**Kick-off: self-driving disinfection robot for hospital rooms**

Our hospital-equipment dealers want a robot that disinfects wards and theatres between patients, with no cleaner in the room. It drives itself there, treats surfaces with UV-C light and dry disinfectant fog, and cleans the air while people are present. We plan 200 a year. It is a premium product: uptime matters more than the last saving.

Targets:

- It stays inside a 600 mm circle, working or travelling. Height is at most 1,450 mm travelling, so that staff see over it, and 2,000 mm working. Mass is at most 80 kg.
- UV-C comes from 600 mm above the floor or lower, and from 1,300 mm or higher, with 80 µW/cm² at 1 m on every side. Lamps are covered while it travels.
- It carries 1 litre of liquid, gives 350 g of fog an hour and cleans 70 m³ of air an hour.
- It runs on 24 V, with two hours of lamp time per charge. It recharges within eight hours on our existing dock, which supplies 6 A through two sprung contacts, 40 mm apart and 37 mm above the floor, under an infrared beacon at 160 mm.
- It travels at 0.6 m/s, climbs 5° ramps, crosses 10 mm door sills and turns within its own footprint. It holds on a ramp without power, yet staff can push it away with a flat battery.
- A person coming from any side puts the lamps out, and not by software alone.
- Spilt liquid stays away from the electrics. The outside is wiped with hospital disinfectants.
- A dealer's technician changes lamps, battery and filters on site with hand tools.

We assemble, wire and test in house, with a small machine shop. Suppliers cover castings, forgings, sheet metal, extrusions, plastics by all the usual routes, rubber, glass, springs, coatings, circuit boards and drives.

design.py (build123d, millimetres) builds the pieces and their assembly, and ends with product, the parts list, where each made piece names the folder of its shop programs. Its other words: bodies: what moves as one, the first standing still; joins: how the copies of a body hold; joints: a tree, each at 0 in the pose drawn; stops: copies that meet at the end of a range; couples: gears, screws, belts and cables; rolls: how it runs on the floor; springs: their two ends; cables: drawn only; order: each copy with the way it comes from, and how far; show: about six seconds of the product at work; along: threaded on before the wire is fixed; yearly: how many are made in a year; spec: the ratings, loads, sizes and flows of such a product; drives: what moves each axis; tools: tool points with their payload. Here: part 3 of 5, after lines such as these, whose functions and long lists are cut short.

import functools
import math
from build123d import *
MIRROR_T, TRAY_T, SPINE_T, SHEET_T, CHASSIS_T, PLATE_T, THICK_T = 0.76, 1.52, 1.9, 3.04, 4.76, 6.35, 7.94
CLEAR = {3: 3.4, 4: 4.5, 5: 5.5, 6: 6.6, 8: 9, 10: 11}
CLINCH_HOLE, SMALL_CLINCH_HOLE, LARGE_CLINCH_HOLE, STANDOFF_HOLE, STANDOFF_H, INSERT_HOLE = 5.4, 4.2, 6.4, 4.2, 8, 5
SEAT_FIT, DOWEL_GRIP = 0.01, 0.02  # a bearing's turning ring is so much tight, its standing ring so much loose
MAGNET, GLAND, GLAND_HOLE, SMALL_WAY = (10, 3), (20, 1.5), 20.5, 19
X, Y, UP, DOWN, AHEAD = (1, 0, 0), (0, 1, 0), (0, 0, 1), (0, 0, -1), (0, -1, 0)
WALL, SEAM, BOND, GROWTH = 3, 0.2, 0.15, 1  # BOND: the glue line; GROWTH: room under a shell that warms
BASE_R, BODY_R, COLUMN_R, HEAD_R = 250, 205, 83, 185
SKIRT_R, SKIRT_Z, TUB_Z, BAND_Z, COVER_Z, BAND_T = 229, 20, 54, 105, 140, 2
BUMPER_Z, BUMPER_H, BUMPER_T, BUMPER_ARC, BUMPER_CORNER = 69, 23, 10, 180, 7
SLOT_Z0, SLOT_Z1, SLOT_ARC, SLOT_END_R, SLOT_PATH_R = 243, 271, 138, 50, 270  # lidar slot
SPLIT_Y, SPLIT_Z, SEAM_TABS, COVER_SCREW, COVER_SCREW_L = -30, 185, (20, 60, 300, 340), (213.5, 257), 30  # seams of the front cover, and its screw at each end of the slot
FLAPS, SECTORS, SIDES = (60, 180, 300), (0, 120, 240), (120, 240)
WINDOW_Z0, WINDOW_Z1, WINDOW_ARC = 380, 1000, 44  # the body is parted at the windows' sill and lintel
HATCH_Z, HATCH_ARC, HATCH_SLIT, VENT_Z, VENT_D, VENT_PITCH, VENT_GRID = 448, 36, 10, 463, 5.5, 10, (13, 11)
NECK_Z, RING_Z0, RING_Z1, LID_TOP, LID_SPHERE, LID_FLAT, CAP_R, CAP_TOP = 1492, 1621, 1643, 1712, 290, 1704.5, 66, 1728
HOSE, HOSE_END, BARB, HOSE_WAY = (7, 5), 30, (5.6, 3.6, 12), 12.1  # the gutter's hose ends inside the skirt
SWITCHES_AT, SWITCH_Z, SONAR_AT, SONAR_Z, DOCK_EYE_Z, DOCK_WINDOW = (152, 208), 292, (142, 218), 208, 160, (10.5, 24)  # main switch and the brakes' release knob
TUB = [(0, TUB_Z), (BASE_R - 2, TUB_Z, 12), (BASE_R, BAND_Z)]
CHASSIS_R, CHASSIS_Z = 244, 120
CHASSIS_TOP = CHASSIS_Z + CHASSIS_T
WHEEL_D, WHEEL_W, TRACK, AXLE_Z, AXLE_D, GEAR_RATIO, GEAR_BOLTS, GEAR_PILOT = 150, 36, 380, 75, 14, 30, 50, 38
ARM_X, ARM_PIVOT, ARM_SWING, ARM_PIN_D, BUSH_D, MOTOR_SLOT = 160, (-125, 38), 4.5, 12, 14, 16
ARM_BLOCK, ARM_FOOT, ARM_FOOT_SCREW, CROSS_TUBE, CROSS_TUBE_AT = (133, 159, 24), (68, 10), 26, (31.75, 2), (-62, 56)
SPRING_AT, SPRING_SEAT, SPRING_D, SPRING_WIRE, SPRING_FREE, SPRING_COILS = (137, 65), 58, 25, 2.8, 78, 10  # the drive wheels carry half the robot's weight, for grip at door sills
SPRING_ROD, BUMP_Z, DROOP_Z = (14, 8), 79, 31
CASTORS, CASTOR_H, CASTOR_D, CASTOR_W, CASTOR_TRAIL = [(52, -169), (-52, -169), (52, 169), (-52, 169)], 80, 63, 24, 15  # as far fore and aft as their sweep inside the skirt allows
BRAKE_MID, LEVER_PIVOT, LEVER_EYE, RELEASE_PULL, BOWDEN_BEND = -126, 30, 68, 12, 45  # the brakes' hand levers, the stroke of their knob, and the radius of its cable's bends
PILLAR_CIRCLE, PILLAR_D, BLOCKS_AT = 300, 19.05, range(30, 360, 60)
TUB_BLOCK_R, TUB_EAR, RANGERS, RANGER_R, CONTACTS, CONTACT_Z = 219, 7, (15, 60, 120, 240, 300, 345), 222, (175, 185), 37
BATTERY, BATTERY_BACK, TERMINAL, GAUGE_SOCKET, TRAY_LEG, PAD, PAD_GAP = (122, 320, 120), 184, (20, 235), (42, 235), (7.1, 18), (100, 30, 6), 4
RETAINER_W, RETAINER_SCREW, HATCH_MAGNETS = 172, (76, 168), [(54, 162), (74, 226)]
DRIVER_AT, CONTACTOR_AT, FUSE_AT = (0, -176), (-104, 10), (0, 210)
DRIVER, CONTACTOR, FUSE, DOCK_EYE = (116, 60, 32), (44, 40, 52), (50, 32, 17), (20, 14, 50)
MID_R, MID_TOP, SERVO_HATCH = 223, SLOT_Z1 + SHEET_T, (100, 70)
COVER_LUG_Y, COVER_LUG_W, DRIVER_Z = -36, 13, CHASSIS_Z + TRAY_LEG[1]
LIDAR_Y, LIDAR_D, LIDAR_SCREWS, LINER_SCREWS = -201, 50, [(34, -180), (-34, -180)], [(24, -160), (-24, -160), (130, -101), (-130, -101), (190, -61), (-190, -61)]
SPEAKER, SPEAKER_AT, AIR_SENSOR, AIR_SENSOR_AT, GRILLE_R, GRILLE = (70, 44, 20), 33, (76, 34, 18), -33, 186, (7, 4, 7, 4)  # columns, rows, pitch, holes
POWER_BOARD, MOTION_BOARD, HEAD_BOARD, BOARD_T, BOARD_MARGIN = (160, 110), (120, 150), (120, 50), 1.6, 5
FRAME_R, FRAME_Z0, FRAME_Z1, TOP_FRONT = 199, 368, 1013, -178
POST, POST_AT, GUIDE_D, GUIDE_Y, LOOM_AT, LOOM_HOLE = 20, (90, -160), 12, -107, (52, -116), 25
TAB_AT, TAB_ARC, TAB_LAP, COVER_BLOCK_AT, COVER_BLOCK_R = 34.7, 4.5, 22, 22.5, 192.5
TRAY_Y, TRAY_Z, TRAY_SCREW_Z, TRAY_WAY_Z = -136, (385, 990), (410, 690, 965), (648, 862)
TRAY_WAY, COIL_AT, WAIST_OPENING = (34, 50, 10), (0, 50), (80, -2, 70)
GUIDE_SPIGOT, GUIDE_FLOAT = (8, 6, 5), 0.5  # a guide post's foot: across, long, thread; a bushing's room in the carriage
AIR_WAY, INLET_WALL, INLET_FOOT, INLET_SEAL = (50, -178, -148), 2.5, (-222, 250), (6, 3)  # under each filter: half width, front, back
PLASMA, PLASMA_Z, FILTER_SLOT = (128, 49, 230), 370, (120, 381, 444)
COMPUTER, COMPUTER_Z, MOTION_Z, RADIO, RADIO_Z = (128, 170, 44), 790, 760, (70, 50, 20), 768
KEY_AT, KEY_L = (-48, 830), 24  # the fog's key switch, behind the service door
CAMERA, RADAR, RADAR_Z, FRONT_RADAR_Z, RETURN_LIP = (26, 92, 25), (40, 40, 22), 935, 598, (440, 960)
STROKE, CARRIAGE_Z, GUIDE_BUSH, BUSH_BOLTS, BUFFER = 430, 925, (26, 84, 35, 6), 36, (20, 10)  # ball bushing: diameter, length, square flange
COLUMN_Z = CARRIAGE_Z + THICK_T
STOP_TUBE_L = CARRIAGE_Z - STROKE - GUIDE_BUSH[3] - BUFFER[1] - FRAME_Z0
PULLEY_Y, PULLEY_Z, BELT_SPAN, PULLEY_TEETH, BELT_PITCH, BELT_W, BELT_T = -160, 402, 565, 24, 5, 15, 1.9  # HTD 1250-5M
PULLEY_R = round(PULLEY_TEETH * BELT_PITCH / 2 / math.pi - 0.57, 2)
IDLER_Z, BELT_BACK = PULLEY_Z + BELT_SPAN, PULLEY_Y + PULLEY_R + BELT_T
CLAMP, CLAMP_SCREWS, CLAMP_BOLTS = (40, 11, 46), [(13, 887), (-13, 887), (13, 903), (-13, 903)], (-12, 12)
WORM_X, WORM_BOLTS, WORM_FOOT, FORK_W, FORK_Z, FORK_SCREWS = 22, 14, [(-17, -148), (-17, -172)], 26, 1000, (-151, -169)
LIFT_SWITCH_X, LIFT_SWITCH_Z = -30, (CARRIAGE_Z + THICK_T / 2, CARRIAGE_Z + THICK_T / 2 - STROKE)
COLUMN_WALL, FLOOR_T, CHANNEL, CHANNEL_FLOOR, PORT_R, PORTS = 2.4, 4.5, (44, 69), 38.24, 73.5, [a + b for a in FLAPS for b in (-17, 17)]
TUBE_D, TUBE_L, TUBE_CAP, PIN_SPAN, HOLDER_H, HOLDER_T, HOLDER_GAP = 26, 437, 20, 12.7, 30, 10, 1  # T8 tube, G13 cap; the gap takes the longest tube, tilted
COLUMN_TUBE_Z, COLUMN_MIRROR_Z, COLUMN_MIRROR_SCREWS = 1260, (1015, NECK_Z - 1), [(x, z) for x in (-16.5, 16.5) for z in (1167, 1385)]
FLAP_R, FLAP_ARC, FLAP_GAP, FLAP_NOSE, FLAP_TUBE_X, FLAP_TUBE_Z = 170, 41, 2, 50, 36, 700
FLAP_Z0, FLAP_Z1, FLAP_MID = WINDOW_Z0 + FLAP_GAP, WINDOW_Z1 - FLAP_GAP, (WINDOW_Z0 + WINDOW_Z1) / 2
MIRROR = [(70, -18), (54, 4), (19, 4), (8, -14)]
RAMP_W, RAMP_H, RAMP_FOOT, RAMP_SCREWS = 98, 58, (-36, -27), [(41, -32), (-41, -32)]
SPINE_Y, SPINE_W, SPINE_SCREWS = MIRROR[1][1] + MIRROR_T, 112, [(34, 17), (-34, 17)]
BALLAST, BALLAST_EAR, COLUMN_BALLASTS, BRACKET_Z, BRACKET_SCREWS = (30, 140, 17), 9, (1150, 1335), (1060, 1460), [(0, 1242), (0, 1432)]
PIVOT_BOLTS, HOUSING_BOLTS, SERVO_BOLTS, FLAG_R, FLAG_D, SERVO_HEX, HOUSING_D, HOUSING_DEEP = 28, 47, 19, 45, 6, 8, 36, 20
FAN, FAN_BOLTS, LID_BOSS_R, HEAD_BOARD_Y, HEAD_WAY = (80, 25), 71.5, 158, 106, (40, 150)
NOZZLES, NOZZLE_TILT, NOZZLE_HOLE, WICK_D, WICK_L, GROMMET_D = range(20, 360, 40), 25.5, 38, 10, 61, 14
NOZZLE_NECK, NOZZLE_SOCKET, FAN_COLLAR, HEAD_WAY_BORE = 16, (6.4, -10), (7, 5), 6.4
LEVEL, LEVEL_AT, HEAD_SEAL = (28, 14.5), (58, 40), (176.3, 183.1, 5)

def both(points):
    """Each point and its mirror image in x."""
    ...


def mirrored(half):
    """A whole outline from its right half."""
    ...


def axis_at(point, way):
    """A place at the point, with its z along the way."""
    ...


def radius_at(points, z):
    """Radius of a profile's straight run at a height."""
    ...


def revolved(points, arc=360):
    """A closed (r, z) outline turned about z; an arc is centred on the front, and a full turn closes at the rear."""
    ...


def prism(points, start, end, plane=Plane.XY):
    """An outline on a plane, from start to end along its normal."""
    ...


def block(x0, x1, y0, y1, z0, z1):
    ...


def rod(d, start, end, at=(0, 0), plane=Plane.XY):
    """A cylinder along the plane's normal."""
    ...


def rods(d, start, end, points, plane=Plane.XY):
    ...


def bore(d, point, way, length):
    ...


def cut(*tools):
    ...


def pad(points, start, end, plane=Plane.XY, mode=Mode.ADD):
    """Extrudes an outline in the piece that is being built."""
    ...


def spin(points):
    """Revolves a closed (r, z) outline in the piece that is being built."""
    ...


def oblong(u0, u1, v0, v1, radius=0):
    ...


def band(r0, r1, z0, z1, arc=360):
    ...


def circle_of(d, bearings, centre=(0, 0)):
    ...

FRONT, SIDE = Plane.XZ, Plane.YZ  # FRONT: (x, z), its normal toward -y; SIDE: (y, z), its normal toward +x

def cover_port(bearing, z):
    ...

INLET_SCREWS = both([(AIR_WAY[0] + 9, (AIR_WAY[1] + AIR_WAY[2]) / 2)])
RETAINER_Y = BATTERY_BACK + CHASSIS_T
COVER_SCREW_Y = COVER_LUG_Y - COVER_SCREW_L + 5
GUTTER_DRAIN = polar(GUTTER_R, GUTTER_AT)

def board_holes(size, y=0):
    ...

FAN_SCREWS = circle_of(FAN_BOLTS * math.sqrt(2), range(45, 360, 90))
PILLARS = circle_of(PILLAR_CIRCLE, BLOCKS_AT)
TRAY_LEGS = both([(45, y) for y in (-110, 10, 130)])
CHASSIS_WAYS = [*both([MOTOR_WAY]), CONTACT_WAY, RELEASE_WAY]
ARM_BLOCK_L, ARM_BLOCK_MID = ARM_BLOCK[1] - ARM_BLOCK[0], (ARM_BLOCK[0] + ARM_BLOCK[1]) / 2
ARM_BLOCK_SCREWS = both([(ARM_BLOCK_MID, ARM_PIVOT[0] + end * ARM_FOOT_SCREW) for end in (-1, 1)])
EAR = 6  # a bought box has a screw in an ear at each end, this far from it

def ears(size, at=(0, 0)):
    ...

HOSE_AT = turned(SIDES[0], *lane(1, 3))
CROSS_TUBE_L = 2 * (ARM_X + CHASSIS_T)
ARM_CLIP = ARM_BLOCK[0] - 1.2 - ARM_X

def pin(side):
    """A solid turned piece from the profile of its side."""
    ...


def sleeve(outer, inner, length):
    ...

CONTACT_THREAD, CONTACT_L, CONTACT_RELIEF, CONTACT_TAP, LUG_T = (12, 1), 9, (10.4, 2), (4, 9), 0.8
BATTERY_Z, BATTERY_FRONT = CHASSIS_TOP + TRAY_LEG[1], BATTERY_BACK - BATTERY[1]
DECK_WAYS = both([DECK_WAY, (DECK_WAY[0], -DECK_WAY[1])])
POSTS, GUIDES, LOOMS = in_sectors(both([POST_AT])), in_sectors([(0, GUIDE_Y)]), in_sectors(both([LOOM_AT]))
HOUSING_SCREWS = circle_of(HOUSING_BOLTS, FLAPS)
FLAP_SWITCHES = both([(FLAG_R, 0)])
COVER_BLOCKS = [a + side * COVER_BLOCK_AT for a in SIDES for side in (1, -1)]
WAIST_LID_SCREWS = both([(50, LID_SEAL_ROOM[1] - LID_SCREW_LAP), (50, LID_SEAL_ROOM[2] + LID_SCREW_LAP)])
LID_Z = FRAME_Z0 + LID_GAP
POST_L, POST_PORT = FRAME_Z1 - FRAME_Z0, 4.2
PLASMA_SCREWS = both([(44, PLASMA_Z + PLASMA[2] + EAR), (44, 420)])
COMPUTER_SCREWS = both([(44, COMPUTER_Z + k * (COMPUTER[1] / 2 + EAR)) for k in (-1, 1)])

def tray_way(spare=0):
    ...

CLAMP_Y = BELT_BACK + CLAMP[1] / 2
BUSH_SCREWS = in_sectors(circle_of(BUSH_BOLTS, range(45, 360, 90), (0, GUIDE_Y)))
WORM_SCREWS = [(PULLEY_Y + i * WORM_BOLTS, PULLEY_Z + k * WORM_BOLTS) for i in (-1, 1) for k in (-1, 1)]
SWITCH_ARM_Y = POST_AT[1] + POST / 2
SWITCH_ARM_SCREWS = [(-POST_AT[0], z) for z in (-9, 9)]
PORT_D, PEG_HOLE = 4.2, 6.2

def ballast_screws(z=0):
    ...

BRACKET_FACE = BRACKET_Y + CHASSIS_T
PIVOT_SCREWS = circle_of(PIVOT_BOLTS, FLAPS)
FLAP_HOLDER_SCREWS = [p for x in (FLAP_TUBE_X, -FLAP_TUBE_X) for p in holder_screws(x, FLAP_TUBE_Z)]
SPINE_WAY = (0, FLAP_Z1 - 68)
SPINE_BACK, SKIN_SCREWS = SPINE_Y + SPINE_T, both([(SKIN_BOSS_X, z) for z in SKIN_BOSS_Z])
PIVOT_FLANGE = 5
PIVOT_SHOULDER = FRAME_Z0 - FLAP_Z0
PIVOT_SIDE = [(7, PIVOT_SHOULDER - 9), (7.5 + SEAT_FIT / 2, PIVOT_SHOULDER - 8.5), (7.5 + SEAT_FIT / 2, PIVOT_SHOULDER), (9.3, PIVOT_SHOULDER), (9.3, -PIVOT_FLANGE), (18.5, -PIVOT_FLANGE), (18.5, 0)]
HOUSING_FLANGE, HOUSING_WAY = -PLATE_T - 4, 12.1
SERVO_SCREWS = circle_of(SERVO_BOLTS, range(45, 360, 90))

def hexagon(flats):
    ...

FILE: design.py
def make_drain_hose():
    """From the cup's barb down a loom hole, past all the electrics, to the floor."""
    with BuildPart() as part:
        with BuildLine():
            FilletPolyline((*GUTTER_DRAIN, FRAME_Z1), (*GUTTER_DRAIN, FRAME_Z1 - 40), (*HOSE_AT, FRAME_Z1 - 120), (*HOSE_AT, HOSE_END), radius=60)
        with BuildSketch(Plane((*GUTTER_DRAIN, FRAME_Z1))):
            Circle(HOSE[0] / 2)
            Circle(HOSE[1] / 2, mode=Mode.SUBTRACT)
        sweep()
    return part.part


def make_nut(d, flats, high):
    with BuildPart() as part:
        pad(hexagon(flats), 0, high)
        cut(rod(d, 0, high))
    return part.part


def make_clip(groove, outer, t):
    with BuildPart() as part:
        add(sleeve(outer, groove, t))
        pad([(0, 0), (0.42 * groove, -0.27 * groove), (0.42 * groove, -outer), (-0.42 * groove, -outer), (-0.42 * groove, -0.27 * groove)], 0, t, mode=Mode.SUBTRACT)
    return part.part


def make_dowel():
    return pin([(2.4, 0), (3, 0.6), (3, 15.4), (2.4, 16)])


def make_stud():
    return pin([(3.4, -30), (4, -29.4), (4, 0)])


def ring_of(points):
    with BuildPart() as part:
        spin(points)
    return part.part


def make_insert():
    return ring_of(oblong(2, INSERT_HOLE / 2, -6, 0))


def make_clinch_nut(d, shank, outer, high):
    return ring_of([(d / 2, -0.9), (shank / 2, -0.9), (shank / 2, 0), (outer / 2, 0), (outer / 2, high), (d / 2, high)])


def make_slot_nut():
    """Its sprung ball bears on the floor of the post's T-slot, and keeps it where it is set; z = 0 is the post's face."""
    with BuildPart() as part:
        pad(mirrored([(4.6, -3.8), (4.6, -1.8), (2.9, -1.8), (2.9, -0.5)]), -9, 5, FRONT)
        add(Pos(0, 5.5) * revolved([(0, -6.1), (1.75, -6.1, 1.5), (1.75, -3.8), (0, -3.8)]))
        cut(rod(4, -4, 0))
    return part.part


def make_cable_bush(d, length, way=None):
    """Soft, and a little larger than its hole of d."""
    r, inner = d / 2, (way or d - 3) / 2
    return ring_of([(inner, -length), (r - 0.3, -length), (r + 0.3, 1 - length), (r + 0.3, 0), (r + 1.5, 0), (r + 1.5, 1.5), (inner, 1.5)])


def make_edge_trim():
    with BuildPart() as part:
        pad(tray_way(1.5), 0, 1.5)
        pad(tray_way(0.3), -3, 0)
        pad(tray_way(-1.5), -3, 1.5, mode=Mode.SUBTRACT)
    return part.part


GLAND_L, GLAND_NUT = 12, (26, 5)


def make_gland(way):
    """It opens in halves round leads that have their plugs on."""
    with BuildPart() as part:
        spin([(0, -GLAND_L), (GLAND[0] / 2, -GLAND_L), (GLAND[0] / 2, 26, 3), (0, 26)])
        for z0, z1 in ((0, 4), (7, 20)):
            pad(hexagon(24), z0, z1)
        cut(rod(way, -GLAND_L, 26))
    return part.part


def make_arm_bush():
    return ring_of([(6.02, -12), (BUSH_D / 2 + 0.02, -12), (BUSH_D / 2 + 0.02, 0), (10, 0), (10, 0.95), (6.02, 0.95)])



def make_castor_stem():
    return pin([(6, CASTOR_H - 12), (6, CASTOR_H - 8), (16, CASTOR_H - 8), (16, CASTOR_H), (5, CASTOR_H), (5, CASTOR_H + 14)])


def make_castor_fork():
    axle, crown, cheek = (CASTOR_TRAIL, CASTOR_D / 2), CASTOR_H - 8, CASTOR_W / 2 + 1
    with BuildPart() as part:
        spin([(0, crown - 6), (22, crown - 6), (22, crown), (6.05, crown), (6.05, crown - 4), (0, crown - 4)])
        for x in (-cheek - 2.5, cheek):
            pad([(-14, crown - 5), (axle[0] - 9, axle[1] - 7, 6), (axle[0] + 9, axle[1] - 7, 6), (14, crown - 5)], x, x + 2.5, SIDE)
        add(rod(6, -cheek - 4, cheek + 4, axle, SIDE))
    return part.part


def make_castor_wheel():
    half = [(3.04, CASTOR_W / 2 + 0.9), (8, CASTOR_W / 2 + 0.9), (8, CASTOR_W / 2), (CASTOR_D / 2, CASTOR_W / 2, 5)]
    return ring_of([*[(r, -z, *corner) for r, z, *corner in half], *half[::-1]])


# The wheel gearmotor lies along z, its flange at z = 0; the wheel's hub starts at HUB.
HUB = TRACK / 2 - WHEEL_W / 2 - ARM_X
GEAR_TAPS = circle_of(GEAR_BOLTS, range(45, 360, 90))
AXLE_END, KEY = HUB + 28, (5, 20)


def make_gearbox():
    with BuildPart() as part:
        spin([(6, -52), (30, -52), (30, 0), (GEAR_PILOT / 2, 0), (GEAR_PILOT / 2, 3), (7.6, 3), (7.6, 0), (16, 0), (16, -20), (25, -20), (25, -48), (6, -48)])
        cut(*rods(5, -12, 0, GEAR_TAPS))
    return part.part


def make_gearbox_bearing():
    return sleeve(32, 15, 9)


def make_gearbox_output():
    with BuildPart() as part:
        spin([(0, -30), (23, -30), (23, -21), (9, -21), (9, -20), (7.48, -20), (7.48, HUB), (AXLE_D / 2 - 0.01, HUB), (AXLE_D / 2 - 0.01, AXLE_END - 0.5), (AXLE_D / 2 - 0.5, AXLE_END), (0, AXLE_END)])
        add(rods(18, -46, -30, circle_of(30, SECTORS)))  # planets
        cut(rod(5, AXLE_END - 14, AXLE_END), block(AXLE_D / 2 - 3, AXLE_D, -KEY[0] / 2, KEY[0] / 2, HUB + 3, HUB + 3 + KEY[1]))
    return part.part


def make_wheel_rotor():
    return pin([(4, -146), (4, -104), (14, -104), (14, -62), (4, -62), (4, -46), (5.5, -46), (5.5, -31)])


def make_wheel_stator():
    return ring_of([(4.03, -114), (28.5, -114, 2), (28.5, -52), (4.03, -52), (4.03, -61), (14.5, -61), (14.5, -105), (4.03, -105)])


def make_wheel_brake():
    with BuildPart() as part:
        spin([(4.1, -138), (26, -138, 2), (26, -114), (4.1, -114)])
        add([block(24, LEVER_PIVOT + 4, side * 2.1, side * 4.5, BRAKE_MID - 4, BRAKE_MID + 4) for side in (1, -1)])
        cut(rod(3.06, -5, 5, (LEVER_PIVOT, BRAKE_MID), FRONT))
    return part.part


def make_brake_lever():
    """It lifts the brake's armature against its springs."""
    with BuildPart() as part:
        pad(oblong(LEVER_PIVOT - 3, LEVER_EYE + 4, BRAKE_MID - 3, BRAKE_MID + 3, 3), -2, 2, FRONT)
        add(rod(3, -4.5, 4.5, (LEVER_PIVOT, BRAKE_MID), FRONT))
        cut(rod(2, BRAKE_MID - 3, BRAKE_MID + 3, (LEVER_EYE, 0)))
    return part.part


def make_wheel_encoder():
    return ring_of([(0, -150), (19, -150, 2), (19, -138), (4.1, -138), (4.1, -147), (0, -147)])


def make_key():
    with BuildPart() as part:
        add(block(AXLE_D / 2 - 3, AXLE_D / 2 + 2, -KEY[0] / 2, KEY[0] / 2, HUB + 3, HUB + 3 + KEY[1]))
    return part.part


def make_wheel_hub():
    rim = WHEEL_D / 2 - 13
    with BuildPart() as part:
        spin([(AXLE_D / 2, 0), (17, 0), (17, 13, 3), (rim - 5, 13, 3), (rim - 5, 0), (rim, 0), (rim, WHEEL_W), (rim - 5, WHEEL_W), (rim - 5, 21, 3), (17, 21, 3), (17, 29), (AXLE_D / 2, 29)])
        cut(block(0, AXLE_D / 2 + 2.3, -KEY[0] / 2 - 0.01, KEY[0] / 2 + 0.01, 0, 29), *rods(20, 0, WHEEL_W, circle_of(74, range(0, 360, 60))))
    return part.part


def make_tyre():
    return ring_of([(WHEEL_D / 2 - 13, 0), (WHEEL_D / 2, 0, 6), (WHEEL_D / 2, WHEEL_W, 6), (WHEEL_D / 2 - 13, WHEEL_W)])


def boxed(size, screws=None, corner=3):
    """A cased unit on z = 0, with an ear under each screw."""
    w, h, deep = size
    with BuildPart() as part:
        pad(oblong(-w / 2, w / 2, -h / 2, h / 2, corner), 0, deep)
        for x, y in screws or ears(size):
            pad(oblong(x - 5, x + 5, min(y, 0) - 5, max(y, 0) + 5, 2) if abs(y) > h / 2 else oblong(min(x, 0) - 5, max(x, 0) + 5, y - 5, y + 5, 2), 0, 2)
            cut(rod(CLEAR[4], 0, 2, (x, y)))
    return part.part


def finned(size, screws, count):
    w, h, deep = size
    with BuildPart() as part:
        add(boxed(size, screws))
        cut(*[block(x - 2.5, x + 2.5, -h / 2, h / 2, deep - 7, deep) for x in [(k - (count - 1) / 2) * (w - 20) / (count - 1) for k in range(count)]])
    return part.part


def make_battery():
    with BuildPart() as part:
        pad(oblong(-BATTERY[0] / 2, BATTERY[0] / 2, BATTERY_FRONT, BATTERY_BACK, 8), BATTERY_Z, BATTERY_Z + BATTERY[2])
        fillet(part.edges().filter_by(Axis.Z, reverse=True), 4)
        add(rods(16, -BATTERY_BACK - 5, 0, both([TERMINAL]), FRONT))  # shrouded terminals
        add(rod(12, -BATTERY_BACK - 5, 0, GAUGE_SOCKET, FRONT))
    return part.part


def make_computer():
    return finned(COMPUTER, [(x, z - COMPUTER_Z) for x, z in COMPUTER_SCREWS], 13)


def make_speaker():
    """It faces down."""
    with BuildPart() as part:
        add(boxed(SPEAKER))
        cut(Solid.make_cone(20, 6, 5))
    return part.part


def make_air_sensor():
    """Its own fan draws the air in at one port and blows it out at the other."""
    with BuildPart() as part:
        add(boxed(AIR_SENSOR))
        cut(*[block(x, 6.8 * x, -13, 13, 0, 8) for x in (-3.5, 3.5)])
    return part.part


def make_depth_camera():
    with BuildPart() as part:
        add(boxed(CAMERA, corner=10))
        cut(*rods(8, CAMERA[2] - 1, CAMERA[2], [(0, y) for y in (-27, 0, 27)]))
    return part.part


def make_ranger():
    with BuildPart() as part:
        add([block(-12, 12, -20, -8, 0, 13), block(-6, 6, -8, 5, 0, 2)])
        cut(rod(CLEAR[4], 0, 2), *rods(5, 19, 20, both([(5, 7)]), FRONT))
    return part.part


def make_lidar():
    """It hangs head down, and scans through the slot."""
    with BuildPart() as part:
        add(Pos(0, LIDAR_Y) * revolved([(0, SLOT_Z0 + 3), (LIDAR_D / 2 - 1, SLOT_Z0 + 3, 3), (LIDAR_D / 2, SLOT_Z1), (LIDAR_D / 2, SLOT_Z1 + 31, 3), (0, SLOT_Z1 + 31)]))
        pad(oblong(-40, 40, LIDAR_SCREWS[0][1] - 8, LIDAR_SCREWS[0][1] + 6, 4), MID_TOP, MID_TOP + 3)
        cut(*rods(CLEAR[3], MID_TOP, MID_TOP + 3, LIDAR_SCREWS))
    return part.part


def make_bumper():
    z0, z1 = BUMPER_Z, BUMPER_Z + BUMPER_H
    with BuildPart() as part:
        add(revolved([(radius_at(TUB, z0), z0), (BASE_R + BUMPER_T, z0 + 1, 4), (BASE_R + BUMPER_T, z1 - 1, 4), (radius_at(TUB, z1), z1)], BUMPER_ARC))
        corners = block(-BUMPER_CORNER, 5, -300, -200, z0 - 5, z1 + 5) - prism(oblong(-30, -SEAM, z0 - SEAM, z1 + SEAM, BUMPER_CORNER), 200, 300, FRONT)
        end = Rot(0, 0, BUMPER_ARC / 2) * corners
        cut(end, end.mirror(Plane.YZ))
    return part.part


def make_floor_light():
    return ring_of(oblong(SKIRT_R + 0.5, SKIRT_R + 6.5, TUB_Z - 3, TUB_Z))


def make_head_light():
    return ring_of(oblong(HEAD_R - WALL - 2.5, HEAD_R - WALL, RING_Z0 + 6, RING_Z1 - 6))


def make_rocker_switch():
    return pin([(10.5, -14), (11, -13.5), (11, 0.1), (12.5, 0.1), (12.5, 2), (8, 2), (7.5, 4)])


RELEASE_L = 21


def make_release_body():
    return ring_of([(0, -RELEASE_L), (4, -RELEASE_L), (4, -14), (10.5, -14), (11, -13.5), (11, 0.1), (12.5, 0.1), (12.5, 2), (3.03, 2), (3.03, -18), (0, -18)])


def make_release_knob():
    return pin([(3, -17.9), (3, 2), (5, 2), (5, 7), (9, 7), (9, 11, 2), (6, 11)])


def make_sonar():
    return pin([(5.5, -11), (6, -10.5), (6, 0), (8.2, 0), (7.5, 1)])


def make_key_switch():
    """Its key is out."""
    with BuildPart() as part:
        add(pin([(5.5, -KEY_L), (6, 0.5 - KEY_L), (6, 0), (8, 0), (7, 3)]))
        cut(block(-3, 3, -0.7, 0.7, -8, 3))
    return part.part


def make_stop_base():
    with BuildPart() as part:
        add(pin([(11, -22), (11, 0), (15, 0), (15, 4), (12, 5)]))
        cut(block(-6.3, 6.3, -3, 3, -22, -15))  # keyed socket
    return part.part


def make_stop_knob():
    return pin([(9, 5), (9, 8), (18, 8), (18, 14, 4), (8, 16)])


def make_power_button():
    with BuildPart() as part:
        spin([(0, -26), (11, -26), (11, 0), (12.5, 0), (12, 2), (10, 2), (10, 0.5), (7.5, 0.5), (7.5, 2), (0, 2)])
        cut(block(-6.3, 6.3, -3, 3, -26, -19))  # keyed socket
    return part.part


def make_button_light():
    return ring_of(oblong(7.5, 10, 0.5, 2))


LOCK_L = 34


def make_lock_barrel():
    return ring_of([(4.03, -LOCK_L), (6, -LOCK_L), (6, 0), (8, 0), (7, 2), (4.03, 2)])


def make_lock_plug():
    with BuildPart() as part:
        add(pin([(4, -LOCK_L - 0.3), (4, 2)]))
        cut(rod(4, -LOCK_L - 1, 8 - LOCK_L), block(-3, 3, -0.7, 0.7, -8, 2))
    return part.part


def make_lock_cam():
    with BuildPart() as part:
        pad(oblong(-5, 24, -5, 5, 5), -LOCK_L - 2.3, -LOCK_L - 0.3)
        cut(rod(CLEAR[4], -LOCK_L - 3, -LOCK_L))
    return part.part


def make_plasma_unit():
    """Air comes in through the floor, passes filter, fan and plasma cell, and leaves at the front."""
    (w, deep, high), (slot, z0, z1), back = PLASMA, FILTER_SLOT, TRAY_Y - TRAY_T
    with BuildPart() as part:
        add([block(-w / 2, w / 2, back - deep, back, PLASMA_Z, PLASMA_Z + high), block(-w / 2 + 12, w / 2 - 12, back - 2, back, PLASMA_Z, PLASMA_Z + high + EAR + 6)])
        cut(block(-slot / 2, slot / 2, back - deep, back - 3, z0, z1), block(-50, 50, back - 40, back - 11, PLASMA_Z, PLASMA_Z + high - 30), *rods(CLEAR[4], -back, 3 - back, PLASMA_SCREWS, FRONT))
        cut(*[block(-50, 50, back - deep, back - 20, z, z + 8) for z in range(VENT_Z - 4, VENT_Z + 100, 12)])
    return part.part


def make_filter():
    (width, z0, z1), back = FILTER_SLOT, TRAY_Y - TRAY_T - 7
    with BuildPart() as part:
        add(block(3.2 - width / 2, width / 2 - 3.2, back - 39.8, back - 3.2, z0 + 2.15, z1 - 0.3))
        cut(*[block(x - 1.5, x + 1.5, back - 37, back - 6, z0 + 10, z1) for x in range(-48, 49, 8)])
    return part.part

def make_guide_post():
    """Its foot is ground in line with the shaft."""
    (d, length, size), r = GUIDE_SPIGOT, GUIDE_D / 2
    with BuildPart() as part:
        add(pin([(d / 2 - 0.5, -length), (d / 2 - 0.01, 0.5 - length), (d / 2 - 0.01, 0), (r, 0), (r, POST_L - 0.5), (r - 0.5, POST_L)]))
        cut(rod(size, -length, 15 - length), rod(6, POST_L - 15, POST_L))
    return part.part


def make_guide_bush():
    d, length, flange, t = GUIDE_BUSH
    with BuildPart() as part:
        pad(oblong(-flange / 2, flange / 2, -flange / 2, flange / 2, 4), -t, 0)
        add(rod(d, 0, length - t))
        cut(rod(GUIDE_D + 0.04, -t, length), *rods(CLEAR[4], -t, 0, circle_of(BUSH_BOLTS, range(45, 360, 90))))
    return part.part


def make_worm_motor():
    with BuildPart() as part:
        pad(oblong(PULLEY_Y - 20, PULLEY_Y + 20, PULLEY_Z - 28, PULLEY_Z + 22, 4), WORM_X, WORM_X + 38, SIDE)
        add([rod(38, PULLEY_Z - 90, PULLEY_Z - 28, (WORM_X + 19, PULLEY_Y)), rod(30, PULLEY_Z - 100, PULLEY_Z - 90, (WORM_X + 19, PULLEY_Y)), rod(14, WORM_X - 2, WORM_X, (PULLEY_Y, PULLEY_Z), SIDE)])
        cut(rod(8.06, WORM_X - 2, WORM_X + 34, (PULLEY_Y, PULLEY_Z), SIDE), *rods(4, WORM_X, WORM_X + 8, WORM_SCREWS, SIDE))
    return part.part


def make_worm_shaft():
    with BuildPart() as part:
        add(rod(8, -8, WORM_X + 34))
        cut(block(-5, 5, -5, -3, -8, 17))
    return part.part


def pulley():
    """HTD 5M, between flanges."""
    with BuildPart() as part:
        add(rod(2 * PULLEY_R, -8.5, 8.5))
        cut(*rods(3, -8.5, 8.5, circle_of(2 * PULLEY_R - 1.3, range(0, 360, 360 // PULLEY_TEETH))))
        add([rod(43, -10, -8.5), rod(43, 8.5, 10)])
    return part.part


FREEWHEEL_D = 16


def make_drive_pulley():
    with BuildPart() as part:
        add(pulley())
        cut(rod(FREEWHEEL_D, -10, 10))
    return part.part


def make_freewheel_hub():
    """The motor lifts through its rollers, but only lets the column sink: stopped by a hand it presses with its own 110 N, and can be lifted."""
    with BuildPart() as part:
        add([rod(FREEWHEEL_D, -10, 10), rod(22, 10, 16.4)])
        cut(rod(8.02, -10, 17) & block(-5, 5, -3.02, 5, -10, 17), bore(4, (0, 0, 13.2), AHEAD, 12))
    return part.part


def make_idler_pulley():
    with BuildPart() as part:
        add(pulley())
        cut(rod(16 - SEAT_FIT, -10, -5), rod(16 - SEAT_FIT, 5, 10), rod(14, -10, 10))
    return part.part


def make_lift_belt():
    loop = lambda r: oblong(PULLEY_Y - r, PULLEY_Y + r, PULLEY_Z - r, IDLER_Z + r, r)
    with BuildPart() as part:
        pad(loop(PULLEY_R + BELT_T), -BELT_W / 2, BELT_W / 2, SIDE)
        pad(loop(PULLEY_R), -BELT_W / 2, BELT_W / 2, SIDE, Mode.SUBTRACT)
    return part.part


def make_clamp_plate():
    with BuildPart() as part:
        pad(oblong(-19, 19, CLAMP_SCREWS[0][1] - 7, CLAMP_SCREWS[-1][1] + 7, 2), BELT_T - BELT_BACK, BELT_T - BELT_BACK + 6, FRONT)
        cut(*rods(CLEAR[4], 100, 200, CLAMP_SCREWS, FRONT))
    return part.part


def make_end_switch():
    return pin([(3, -29), (4, -28), (4, 0)])


def make_flap_servo():
    with BuildPart() as part:
        spin([(0, -58), (16, -58, 2), (16, -36), (15.5, -35), (16, -34), (16, 0), (6, 0), (6, 2), (3.53, 2), (3.53, -8.95), (6.5, -8.95), (6.5, -12), (0, -12)])
        cut(*rods(3, -7, 0, SERVO_SCREWS))
    return part.part


def make_servo_shaft():
    with BuildPart() as part:
        add([rod(7, -12, 3), rod(12, -12, -9)])
        pad(hexagon(SERVO_HEX), 3, 21)
    return part.part


def make_tube_glass():
    return pin([(TUBE_D / 2 - 1, TUBE_CAP - TUBE_L / 2), (TUBE_D / 2, TUBE_CAP + 3 - TUBE_L / 2), (TUBE_D / 2, TUBE_L / 2 - TUBE_CAP - 3), (TUBE_D / 2 - 1, TUBE_L / 2 - TUBE_CAP)])


def make_tube_cap():
    """G13."""
    with BuildPart() as part:
        add([rod(TUBE_D - 1, -TUBE_CAP, 0), *rods(2.4, 0, 7, both([(PIN_SPAN / 2, 0)]))])
    return part.part


def make_lamp_holder():
    """G13 twist-lock holder: the pins go in along the slot and turn a quarter; its lead leaves through the peg. z = 0 is the cap's face."""
    lamp = Pos(0, -HOLDER_H)
    with BuildPart() as part:
        pad(mirrored([(13, 0), (13, -HOLDER_H - 13, 13)]), HOLDER_GAP, HOLDER_T)
        add([block(-9, 9, -3, 0, -12, HOLDER_GAP + 1), bore(PEG_HOLE - 0.2, (0, 0, HOLDER_T / 2), Y, 2)])
        cut(lamp * band(PIN_SPAN / 2 - 1.2, PIN_SPAN / 2 + 1.2, 0, 7.5), lamp * block(-1.4, 1.4, -14, 7, 0, 7.5), bore(CLEAR[3], (0, 0, -7), AHEAD, 3))
    return part.part


def make_fan():
    size, high = FAN
    with BuildPart() as part:
        pad(oblong(-size / 2, size / 2, -size / 2, size / 2, 5), -high, 0)
        cut(rod(size - 4, -high, 0), *rods(CLEAR[4], -high, 0, FAN_SCREWS))
        add([rod(32, 2 - high, 0), *[Rot(0, 0, a) * block(0, size / 2 - 1, -1.5, 1.5, -2.5, 0) for a in range(0, 360, 90)]])
        add([Rot(0, 0, 360 * k / 7) * Pos(25, 0, -14) * Rot(45, 0, 0) * block(-12, 10.5, -10, 10, -0.6, 0.6) for k in range(7)])
    return part.part


def make_level_sensor():
    """It feels the liquid through the tank's floor."""
    size, high = LEVEL
    with BuildPart() as part:
        pad(oblong(-size / 2, size / 2, -size / 2, size / 2, 4), 0, high)
    return part.part


def make_nozzle():
    """A piezo mesh on a wick tube that reaches the tank's floor. Pulled by its head, it brings its lead out through the bezel, and is unplugged."""
    neck, (at, low) = NOZZLE_NECK / 2, NOZZLE_SOCKET
    with BuildPart() as part:
        spin([(0, -WICK_L), (WICK_D / 2 - 1, -WICK_L), (WICK_D / 2, 2 - WICK_L), (WICK_D / 2, -3), (neck - 0.5, -3), (neck, -2.5), (neck, 1), (9.9, 1, 0.8), (9.9, 8, 0.8), (4, 8), (3, 6.5), (0, 6.5)])
        add(block(0, NOZZLE_NECK, -2.5, 2.5, low, -3) & rod(NOZZLE_NECK - 0.2, low, -3))
        cut(block(at - 0.8, at + 0.8, -1.8, 1.8, low, low + 4))  # keyed socket
    return part.part


def make_grommet():
    """Wick and tank squeeze its wall by a sixth."""
    inner, outer = WICK_D / 2 - 0.15, GROMMET_D / 2 + 0.25
    return ring_of([(inner, -WALL - 2), (outer - 0.55, -WALL - 2), (outer + 0.5, -WALL - 0.1), (outer, -WALL - 0.1), (outer, 0), (9, 0), (9, 2), (inner, 2)])


# Where each copy stands, on which body, how it is joined, and in which order it goes in.
# Every screw into metal, the wheels' end screws and the pulley's set screw among them, has a thread-locking patch.

LAYOUT, BODIES, JOINS, JOINTS, COUPLES, STOPS, SPRINGS, DRIVES = {}, {"frame": []}, [], [], [], [], [], []
HOME, FLIP = Location(), Rot(0, 180, 0)


def put(piece, place=HOME, body="frame"):
    """Lays out a copy, and gives its name."""
    LAYOUT.setdefault(piece, []).append(place)
    BODIES.setdefault(body, []).append(f"{piece}-{len(LAYOUT[piece])}")
    return BODIES[body][-1]


def last(piece):
    return f"{piece}-{len(LAYOUT[piece])}"


def join(copies, other, kind):
    JOINS.extend([copy, other, kind] for copy in copies)
    return copies


def spot(place, point=(0, 0, 0)):
    return [round(v, 3) for v in (place * Pos(*point)).position]


def way(place, direction=UP):
    return [round(v, 6) for v in (place * Pos(*direction)).position - place.position]


def step(copies, direction=None, travel=30, **more):
    return [{"put": copies, **({"from": list(direction), "travel": travel} if direction else {}), **more}]


def group(name, steps, direction=None, travel=30, **more):
    return [{"group": name, "steps": steps}, *step(["@" + name], direction, travel, **more)]


def fit(piece, places, body="frame", travel=25, into=None, kind="press", side=UP):
    """Copies that each go in against their own z, or another side; into and kind name their join."""
    steps = {}
    for place in places:
        copy = put(piece, place, body)
        if into:
            join([copy], into, kind)
        steps.setdefault(tuple(way(place, side)), []).append(copy)
    return [s for direction, copies in steps.items() for s in step(copies, direction, travel)]


def screws(piece, places, body="frame"):
    return fit(piece, places, body, int(piece.rpartition("x")[2]) + 2)


def above(points, z, place=HOME):
    return [place * Pos(*p, z) for p in points]


def below(points, z, place=HOME):
    return [place * Pos(*p, z) * FLIP for p in points]


def before(points, y, place=HOME):
    """Places at (x, z) points whose z looks to the front."""
    return [place * Pos(x, y, z) * Rot(90, 0, 0) for x, z in points]


def behind(points, y, place=HOME):
    return [place * Pos(x, y, z) * Rot(-90, 0, 0) for x, z in points]


def about(bearing):
    return Rot(0, 0, bearing)


def hinge(name, on, at, axis, **more):
    JOINTS.append({"name": name, "type": "hinge", "on": on, "moves": name, "at": list(at), "axis": list(axis), **more})


def slide(name, at, axis, moves=None, **more):
    JOINTS.append({"name": name, "type": "slide", "on": "frame", "moves": moves or name, "at": list(at), "axis": list(axis), **more})


def bearing_on(size, place, seat, body, turning):
    """The ring that turns with the body, outer or inner, is pressed to its seat; the other slides."""
    rings = {ring: put(f"Bearing {size} {ring}", place, body if ring == turning else "frame") for ring in ("outer", "inner")}
    join([rings[turning]], seat, "press")
    return list(rings.values())


def castor(number, at):
    place, swivel, wheel = Pos(*at, 0), f"castor {number} swivel", f"castor {number} wheel"
    axle = place * Pos(0, CASTOR_TRAIL, CASTOR_D / 2) * Rot(0, 90, 0)
    hinge(swivel, "frame", (*at, CASTOR_H), UP)
    hinge(wheel, swivel, spot(axle), X)
    return [*step([put("Castor post", Pos(*at, CASTOR_H))], DOWN), *screws("Cap screw M10x20", above([at], CHASSIS_TOP)),
            *step([put("Castor stem", place), put("Castor fork", place, swivel), put("Castor wheel", axle, wheel)], DOWN, 20)]


def drive_unit(side, name):
    """One end of the axle: its gearmotor, wheel, pivot and spring. The robot's left is +x."""
    on, wheel, rotor, lever, out = "axle", f"{name} wheel", f"{name} rotor", f"{name} brake lever", (side, 0, 0)
    along = lambda x, y, z: Plane((side * x, y, z), UP, out).location
    gear, hub, pivot, seat = along(ARM_X, 0, AXLE_Z), along(ARM_X + HUB, 0, AXLE_Z), along(ARM_X, *ARM_PIVOT), (side * SPRING_AT[0], SPRING_AT[1])
    brake = gear * Rot(0, 0, -side * 90)
    motor = [*[put(piece, gear, on) for piece in ("Gearbox", "Wheel stator", "Wheel encoder")], put("Wheel brake", brake, on), put("Brake lever", brake, lever),
             *[put("Gearbox bearing", gear * Pos(0, 0, z), on) for z in (-20, -9)], put("Wheel rotor", gear, rotor), put("Gearbox output", gear, wheel)]
    arm_block = put("Arm block", Pos(side * ARM_BLOCK_MID, *ARM_PIVOT))
    bushed = [*step([arm_block]), *fit("Arm bush", [along(ARM_BLOCK[1], *ARM_PIVOT), along(ARM_BLOCK[0], *ARM_PIVOT) * FLIP], into=arm_block)]
    welded = [*fit(f"{name.title()} arm", [HOME], on, 60, "Cross tube-1", "weld", out), *fit("Arm pin", [pivot], on, 55, last(f"{name.title()} arm"), "weld")]
    unit = [*step(motor, path=[[-side * 4, 0, 0], [0, 0, 80]]), *screws("Button screw M5x12", above(GEAR_TAPS, CHASSIS_T, gear), on),
            *step([put("Key", gear, wheel)], UP, 10), *step([put("Wheel hub", hub, wheel), put("Tyre", hub, wheel)], out, 35),
            *fit("Wheel washer", [hub * Pos(0, 0, 29)], wheel), *screws("Button screw M5x16", [hub * Pos(0, 0, 32)], wheel),
            *group(f"{name} arm block", bushed, (-side, 0, 0), 50), *fit("Clip 9", [pivot * Pos(0, 0, ARM_CLIP - 1.1)], on, side=Y)]
    guide = [*step([put("Spring guide", Pos(*seat, 0))], DOWN), *screws("Countersunk screw M5x16", above([seat], CHASSIS_TOP)),
             *fit("Arm buffer", above([seat], BUMP_Z - 6), travel=55, into=last("Spring guide"), side=DOWN), *step([put("Arm spring", Pos(*seat, SPRING_SEAT))], DOWN, 100)]
    caught = [*fit("Arm buffer", above([seat], DROOP_Z + 1.6), into=last("Spring guide"), side=DOWN), *fit("Washer M8", above([seat], DROOP_Z), side=DOWN), *fit("Clip 6", above([seat], DROOP_Z - 0.7), side=Y)]
    hinge(wheel, on, spot(gear), X)
    hinge(rotor, on, spot(gear), X)
    # One Bowden cable draws both levers together: its wire pulls the left one, and its sheath pushes the right one
    swing = round(math.degrees(RELEASE_PULL / 2 / (LEVER_EYE - LEVER_PIVOT)))
    hinge(lever, on, spot(brake, (LEVER_PIVOT, 0, BRAKE_MID)), (0, 0, side), range=[0, swing])
    COUPLES.append({"follows": lever, "drive": "brake release", "ratio": swing / RELEASE_PULL, "cable": True})
    COUPLES.append({"follows": rotor, "drive": wheel, "ratio": GEAR_RATIO, "between": [last("Wheel rotor"), last("Gearbox output")], "unit": True})
    SPRINGS.append({"copy": last("Arm spring"), "from": ["frame", [*seat, CHASSIS_Z]], "to": [on, [*seat, SPRING_SEAT]]})
    # 0.32 N m x 30 x 0.8; 0.7 m/s is 535 degrees a second. The brakes, 4.8 N m a wheel, give 128 N: they hold on 10 degrees,
    # and stop it at 1.0 m/s2 down 5 degrees and at 1.8 m/s2 on the level, just under what lifts a pair of castors with the column stowed
    DRIVES.append({"joint": wheel, "by": [last("Wheel stator"), last("Wheel rotor")], "rated": 7.5, "peak": 18, "speed": 535, "brake": True})
    return guide, welded, unit, caught


def axle():
    """Both wheels rise and fall together, so that they brace the robot sideways on their whole track."""
    tube = put("Cross tube", axis_at((-CROSS_TUBE_L / 2, *CROSS_TUBE_AT), X), "axle")
    hinge("axle", "frame", (0, *ARM_PIVOT), X, range=[-ARM_SWING, ARM_SWING])
    guides, welded, units, caught = [left + right for left, right in zip(drive_unit(1, "left"), drive_unit(-1, "right"))]
    return [*guides, *group("axle", [*step([tube]), *welded, *units], DOWN, 100), *screws("Cap screw M6x16", below(ARM_BLOCK_SCREWS, CHASSIS_Z - ARM_FOOT[1])), *caught]


def tub():
    pan, window, skirt = put("Base tub"), put("Sensor band"), put("Skirt")
    steps = [*step([pan]), *step(join([window], pan, "glue"), UP), *step(join([skirt], pan, "glue"), DOWN), *fit("Floor light", [HOME], travel=40, into=pan, kind="glue", side=DOWN),
             *fit("Bumper", [HOME, about(180)], into=pan, kind="glue", side=AHEAD)]
    for a in BLOCKS_AT:
        steps += fit("Tub block", [about(a)], into=window, kind="glue", side=Y)
        join([last("Tub block")], pan, "glue")
    for a in CONTACTS:
        place = before([(0, CONTACT_Z)], -SKIRT_R, about(a))[0]
        steps += [*fit("Charge contact", [place]), *fit("Lock nut", below([(0, 0)], -WALL - BOND, place)), *fit("Ring terminal", below([(0, 0)], -CONTACT_L, place)),
                  *fit("Wave washer", below([(0, 0)], -CONTACT_L - LUG_T, place)), *screws("Button screw M4x8", below([(0, 0)], -CONTACT_L - LUG_T - 0.5, place))]
    return [*group("tub", steps, DOWN, 150), *screws("Button screw M4x12", below(circle_of(2 * TUB_BLOCK_R, BLOCKS_AT), CHASSIS_Z - TUB_EAR))]


def cased(piece, place, points, body="frame", screw="Button screw M4x6"):
    """A bought box and the screws in its ears."""
    return [*fit(piece, [place], body, 60), *screws(screw, above(points, 2, place), body)]


def board_on(piece, sheet, place, size, body="frame"):
    """A board on four clinched standoffs; place lies on the sheet's far face."""
    return [*fit("Standoff", above(board_holes(size), 0, place), body, into=sheet, side=DOWN), *fit(piece, [place * Pos(0, 0, STANDOFF_H)], body),
            *screws("Button screw M3x6", above(board_holes(size), STANDOFF_H + BOARD_T, place), body)]


def battery_tray():
    tray = put("Battery tray")
    steps = [*step([tray]), *fit("Tray leg", below(TRAY_LEGS, BATTERY_Z), into=tray, side=DOWN), *fit("Clinch nut M5", before(both([RETAINER_SCREW]), BATTERY_BACK - SPINE_T), into=tray),
             *fit("Battery pad", behind([(0, BATTERY_Z + 7 + PAD[1] / 2)], BATTERY_FRONT - PAD_GAP), into=tray, kind="glue")]
    return [*group("battery tray", steps, UP, 70), *screws("Button screw M4x12", below(TRAY_LEGS, CHASSIS_Z))]


def battery():
    """It goes in last, and comes out again behind a hatch and two screws."""
    retainer, hatch = put("Battery retainer"), put("Battery hatch")
    bar = [*step([retainer]), *cased("Dock eye", behind([(0, DOCK_EYE_Z)], RETAINER_Y)[0], ears(DOCK_EYE))]
    magnets = fit("Magnet", behind(both(HATCH_MAGNETS), RETAINER_Y), into=hatch, kind="glue", side=DOWN)
    join(magnets[0]["put"], retainer, "magnet")
    return [*fit("Battery", [HOME], travel=400, side=Y), *group("retainer", bar, Y, 80), *screws("Button screw M5x10", behind(both([RETAINER_SCREW]), RETAINER_Y)),
            *group("hatch", [*step([hatch]), *magnets, *fit("Dock window", [about(180)], into=hatch, kind="glue", side=AHEAD)], Y, 80)]


def base():
    steps = [*step([put("Chassis")]), *fit("Cable bush", above(CHASSIS_WAYS, CHASSIS_TOP), into="Chassis-1"), *fit("Housing bush", above([HOSE_AT], CHASSIS_TOP), into="Chassis-1"),
             *fit("Tray leg", above(ears(DRIVER, DRIVER_AT), CHASSIS_Z), into="Chassis-1", side=DOWN), *fit("Lower pillar", above(PILLARS, CHASSIS_TOP)), *screws("Button screw M8x20", below(PILLARS, CHASSIS_Z))]
    for number, at in enumerate(CASTORS, 1):
        steps += castor(number, at)
    steps += [*battery_tray(), *axle(), *tub()]
    for piece, size, at, z in (("Wheel driver", DRIVER, DRIVER_AT, DRIVER_Z), ("Contactor", CONTACTOR, CONTACTOR_AT, CHASSIS_TOP), ("Main fuse", FUSE, FUSE_AT, CHASSIS_TOP)):
        steps += cased(piece, Pos(*at, z), ears(size))
    for a in RANGERS:
        steps += cased("Ranger", about(a) * Pos(0, -RANGER_R, CHASSIS_TOP), [(0, 0)])
    deck = [*step([put("Mid deck")]), *fit("Large cable bush", above(DECK_WAYS, MID_TOP), into="Mid deck-1"), *fit("Housing bush", above([HOSE_AT], MID_TOP), into="Mid deck-1"),
            *board_on("Power board", "Mid deck-1", Pos(0, 0, SLOT_Z1), POWER_BOARD), *fit("Slot liner", [HOME], side=DOWN), *screws("Button screw M3x6", below(LINER_SCREWS, SLOT_Z1 - WALL)), *fit("Lidar", [HOME], travel=35), *screws("Button screw M3x6", above(LIDAR_SCREWS, MID_TOP + 3))]
    for piece, size, a in (("Speaker", SPEAKER, SPEAKER_AT), ("Air sensor", AIR_SENSOR, AIR_SENSOR_AT)):
        deck += cased(piece, about(a) * Pos(0, -GRILLE_R, MID_TOP), ears(size))
    return [*steps, *group("mid deck", deck, UP, 60), *fit("Stud", above(PILLARS, SLOT_Z1 + 16)), *fit("Upper pillar", above(PILLARS, MID_TOP))]


def flap_place(bearing):
    return about(bearing) * Pos(0, -FLAP_R)


def end_switch(place, seat):
    """A threaded proximity switch whose face is at place, locked by a nut at seat behind it."""
    return [*fit("End switch", [place], travel=12, side=DOWN), *fit("Switch nut", below([(0, 0)], -seat, place), travel=30)]


def gland(piece, place, wall, body="frame"):
    """A cable gland on the face at place, and its nut behind the wall."""
    return [*fit(piece, [place], body), *fit("Gland nut", below([(0, 0)], -wall, place), body, 15)]


def waist():
    steps = [*step([put("Waist plate")]), *fit("Cable bush", above(LOOMS, FRAME_Z0), into="Waist plate-1")]
    for number, a in enumerate(FLAPS, 1):
        place, flap = flap_place(a) * Pos(0, 0, FRAME_Z0), f"flap {number}"
        servo = place * Pos(0, 0, -HOUSING_DEEP)
        unit = [*step([put("Bearing housing", place)]), *step([put("Flap servo", servo), put("Servo shaft", servo, flap)], DOWN), *screws("Cap screw M3x8", above(SERVO_SCREWS, 3, servo))]
        steps += [*group(f"{flap} drive", unit, DOWN), *screws("Cap screw M4x10", below(HOUSING_SCREWS, HOUSING_FLANGE, place))]
        for p in above(FLAP_SWITCHES, 2.5, place):
            steps += end_switch(p, 2.5 + PLATE_T)
    shaft = Pos(0, PULLEY_Y, PULLEY_Z) * Rot(0, 90, 0)
    motor = [*step([put("Motor bracket")]), *step([put("Lift motor"), put("Lift motor shaft", shaft, "lift pulley")], X, 40),
             *screws("Button screw M4x8", [axis_at((WORM_X - SHEET_T, *p), (-1, 0, 0)) for p in WORM_SCREWS]), *step([put(piece, shaft, "lift pulley") for piece in ("Drive pulley", "Freewheel hub")], (-1, 0, 0)),
             *fit("Set screw", before([(0, 13.2)], -9, shaft), "lift pulley", 10)]
    steps += [*group("lift motor", motor, UP, 80), *screws("Button screw M5x10", above(WORM_FOOT, FRAME_Z0 + SHEET_T))]
    post = step([put("Frame post", Pos(-POST_AT[0], POST_AT[1], FRAME_Z0))])
    for z in LIFT_SWITCH_Z:
        level = Pos(0, 0, z)
        post += [*fit("Slot nut", behind(SWITCH_ARM_SCREWS, SWITCH_ARM_Y, level)[::1 if z > FLAP_MID else -1], travel=140, side=AHEAD if z > FLAP_MID else Y), *fit("Switch arm", [level], side=Y),
                 *screws("Button screw M4x8", behind(SWITCH_ARM_SCREWS, SWITCH_ARM_Y + SHEET_T, level)), *end_switch(behind([(LIFT_SWITCH_X, z)], BELT_BACK - 1)[0], BELT_BACK - 1 - SWITCH_ARM_Y)]
    others = [about(a) * Pos(*p, FRAME_Z0) for a in SECTORS for p in both([POST_AT]) if a or p[0] > 0]
    steps += [*group("switch post", post, UP), *fit("Frame post", others), *screws("Cap screw M5x16", below(POSTS, FRAME_Z0 - PLATE_T)),
              *fit("Guide post", above(GUIDES, FRAME_Z0)), *fit("Wheel washer", below(GUIDES, FRAME_Z0 - PLATE_T)), *screws("Cap screw M5x16", below(GUIDES, FRAME_Z0 - PLATE_T - 3))]
    for a in SIDES:
        steps += [*fit("Inlet duct", [about(a)], side=DOWN), *screws("Button screw M4x8", below(INLET_SCREWS, FRAME_Z0 - PLATE_T - INLET_WALL, about(a))),
                  *fit("Inlet seal", [about(a) * Pos(0, 0, FRAME_Z0)], into="Waist plate-1", kind="glue")]
    steps += fit("Lid seal", [Pos(0, 0, FRAME_Z0)], into="Waist plate-1", kind="glue")
    lid = [*step([put("Waist lid")]), *gland("Gland", Pos(*COIL_AT, LID_Z + SHEET_T), SHEET_T)]
    return [*group("waist", steps, UP, 140), *screws("Button screw M8x20", above(PILLARS, FRAME_Z0)), *fit("Contact washer", above(WAIST_LID_SCREWS, FRAME_Z0)),
            *group("waist lid", lid, UP, 660), *screws("Button screw M4x10", above(WAIST_LID_SCREWS, LID_Z + SHEET_T))]


def cover():
    skin, (switch, release) = put("Base cover"), [axis_at(*cover_port(a, SWITCH_Z)) for a in SWITCHES_AT]
    steps = [*step([skin]), *fit("Cover block", [about(a) for a in COVER_BLOCKS], into=skin, kind="glue", side=Y),
             *fit("Seam tab", [about(a) for a in SEAM_TABS], into=skin, kind="glue", side=Y),
             *fit("Rocker switch", [switch]), *step([put("Release body", release), put("Release knob", release, "brake release")], way(release), 35),
             *fit("Panel nut", [below([(0, 0)], -WALL - 0.4, place)[0] for place in (switch, release)], travel=30)]
    for a in SONAR_AT:
        place = axis_at(*cover_port(a, SONAR_Z))
        steps += [*fit("Sonar", [place]), *fit("Lock nut", below([(0, 0)], -WALL - BOND, place))]
    slide("brake release", spot(release), way(release), range=[0, RELEASE_PULL], holds_by=["Release knob-1", "Release body-1"])
    return [*group("cover", steps, UP, 900), *screws("Button screw M4x16", above(circle_of(2 * COVER_BLOCK_R, COVER_BLOCKS), WINDOW_Z0 - 1))]


def front_cover():
    skin = put("Front cover")
    steps = [*step([skin]), *[s for piece in ("Left slot end", "Right slot end") for s in fit(piece, [HOME], travel=100, into=skin, kind="glue", side=Y)]]
    return [*group("front cover", steps, AHEAD, 240), *screws(f"Cap screw M4x{COVER_SCREW_L}", before(both([COVER_SCREW]), COVER_SCREW_Y))]


def lamp(place, body):
    """Two holders on the face at place, and the tube that is twisted into them."""
    ends = [place * end * Pos(0, 0, TUBE_L / 2) for end in (HOME, FLIP)]
    holders, axis = fit("Lamp holder", ends, body, side=AHEAD), place * Pos(0, -HOLDER_H)
    caps = [put("Tube cap", end * Pos(0, -HOLDER_H), body) for end in ends]
    JOINS.extend([cap, holder, "clamp"] for cap, holder in zip(caps, holders[0]["put"]))
    glass = put("UV tube", axis, body)
    tube = step([glass, *join(caps, glass, "glue")], way(place, AHEAD), 45, turn={"at": spot(axis), "axis": UP, "angle": 90})
    return [*holders, *screws("Button screw M3x8", [before([(0, -7)], -3, end)[0] for end in ends], body)], tube

def column():
    """The bushings go on their posts first, and are screwed tight to the carriage at the bottom of its stroke, so that the posts set them."""
    on, carriage = "column", put("Carriage", HOME, "column")
    steps = [*step([carriage]), *fit("Clamp block", [HOME], on, side=DOWN), *screws("Button screw M5x16", above([(x, CLAMP_Y) for x in CLAMP_BOLTS], COLUMN_Z), on),
             *fit("Large cable bush", below([COIL_AT], CARRIAGE_Z), on, into=carriage), *fit("Column", [HOME], on), *screws("Cap screw M5x20", below(circle_of(2 * PORT_R, PORTS), CARRIAGE_Z), on)]
    face, tubes = -CHANNEL_FLOOR - MIRROR_T, []
    for a in SECTORS:
        holders, tube = lamp(about(a) * Pos(0, face, COLUMN_TUBE_Z), on)
        steps += [*fit("Column reflector", [about(a)], on, 50, side=AHEAD), *screws("Button screw M3x4", before(COLUMN_MIRROR_SCREWS, face, about(a)), on), *holders]
        tubes += tube
    gear = [*step([put("Ballast bracket", HOME, on)]), *gland("Gland", below([COIL_AT], BRACKET_Z[1] - CHASSIS_T)[0], CHASSIS_T, on),
            *[s for z in COLUMN_BALLASTS for s in cased("Ballast", behind([(0, z)], BRACKET_FACE)[0], ballast_screws(), on)]]
    steps += [*group("ballasts", gear, UP, NECK_Z - BRACKET_Z[0] + 10), *screws("Button screw M4x10", before(BRACKET_SCREWS, face), on), *tubes]
    buffers = lambda z: [s for k, p in enumerate(GUIDES, 1) for s in fit("Lift buffer", above([p], z), travel=FRAME_Z1 + 10 - z, into=f"Guide post-{k}")]
    STOPS.extend({"joint": "lift", "at": at, "between": ["Guide bush-1", f"Lift buffer-{k}"]} for at, k in ((-STROKE, 1), (0, len(GUIDES) + 1)))
    return [*fit("Stop tube", above(GUIDES, FRAME_Z0), travel=660), *buffers(FRAME_Z0 + STOP_TUBE_L), *fit("Guide bush", [about(a) * Pos(0, GUIDE_Y, CARRIAGE_Z) for a in SECTORS], on, 110),
            *group("column", steps, UP, 160), *[s for p in below(BUSH_SCREWS, CARRIAGE_Z - GUIDE_BUSH[3]) for s in fit("Cap screw M4x12", [p], on, 70)], *buffers(FRAME_Z1 - BUFFER[1])]


def flap(number, bearing):
    """It is wired on the bench, back up: the supply lead is drawn through pivot and spine before the reflector goes on, the holders' leads are pushed into the ballast, and the skin shuts them in."""
    on, place = f"flap {number}", flap_place(bearing)
    spine, ends, steps, tubes = put("Flap spine", place, on), [place * Pos(0, 0, FLAP_Z0), place * Pos(0, 0, FLAP_Z1) * FLIP], [], []
    steps += [*step([spine]), *[s for end in ends for s in fit("Clinch nut", above(SPINE_SCREWS, THICK_T + SPINE_T, end), on, into=spine)],
              *fit("Clinch nut M3", behind(FLAP_HOLDER_SCREWS, SPINE_BACK, place), on, into=spine), *fit("Clinch nut", before(ballast_screws(FLAP_TUBE_Z), SPINE_Y, place), on, into=spine),
              *fit("Small cable bush", before([SPINE_WAY], SPINE_Y, place), on, into=spine), *cased("Ballast", behind([(0, FLAP_TUBE_Z)], SPINE_BACK, place)[0], ballast_screws(), on)]
    for end, x in zip(ends, (FLAG_R, -FLAG_R)):
        steps += [*fit("Flap end", [end], on, side=DOWN), *screws("Countersunk screw M4x12", below(SPINE_SCREWS, 0, end), on),
                  *fit("Dowel", above([(x, 0)], -10, end), on, into=last("Flap end"), side=DOWN), *fit("Flap pivot", [end], on, side=DOWN), *screws("Cap screw M4x12", below(PIVOT_SCREWS, -PIVOT_FLANGE, end), on)]
        steps += step(bearing_on(6902, end * Pos(0, 0, PIVOT_SHOULDER - 7), last("Flap pivot"), on, "inner"), way(end, DOWN))
    steps += fit("Pivot sleeve", below([(0, 0)], PIVOT_SIDE[0][1], ends[1]), on, 40, last("Flap pivot"))
    steps += fit("Flap reflector", [place], on, 60, side=AHEAD)
    for end in ends:
        steps += [*fit("Flap ramp", [end * Pos(0, 0, THICK_T)], on, 60, side=AHEAD), *screws("Button screw M3x6", above(RAMP_SCREWS, THICK_T + MIRROR_T, end), on)]
    for x in (FLAP_TUBE_X, -FLAP_TUBE_X):
        holders, tube = lamp(place * Pos(x, MIRROR[1][1], FLAP_TUBE_Z), on)
        steps, tubes = steps + holders, tubes + tube
    skin = step([put("Flap skin", place, on)])
    for (x, _), seat in zip(SKIN_SCREWS, behind(SKIN_SCREWS, SPINE_BACK, place)):
        skin += [*fit("Skin boss", [seat * about(0 if x > 0 else 180)], on, into=last("Flap skin"), kind="glue", side=DOWN), *fit("Insert M4", [seat * FLIP], on, into=last("Skin boss"))]
    steps += [*group(f"{on} skin", skin, way(place, Y), 40), *screws("Button screw M4x8", before(SKIN_SCREWS, MIRROR[1][1], place), on)]
    hinge(on, "frame", spot(place, (0, 0, FLAP_MID)), UP, range=[0, 180])
    STOPS.extend({"joint": on, "at": at, "between": [last("Dowel"), f"Dowel-{2 * len(FLAPS) + 2 * number - 1 + k}"]} for k, at in enumerate((0, 180)))
    DRIVES.append({"joint": on, "by": [f"Flap servo-{number}", f"Servo shaft-{number}"], "rated": 2, "peak": 4, "speed": 45})
    return group(on, steps, UP, 700), tubes
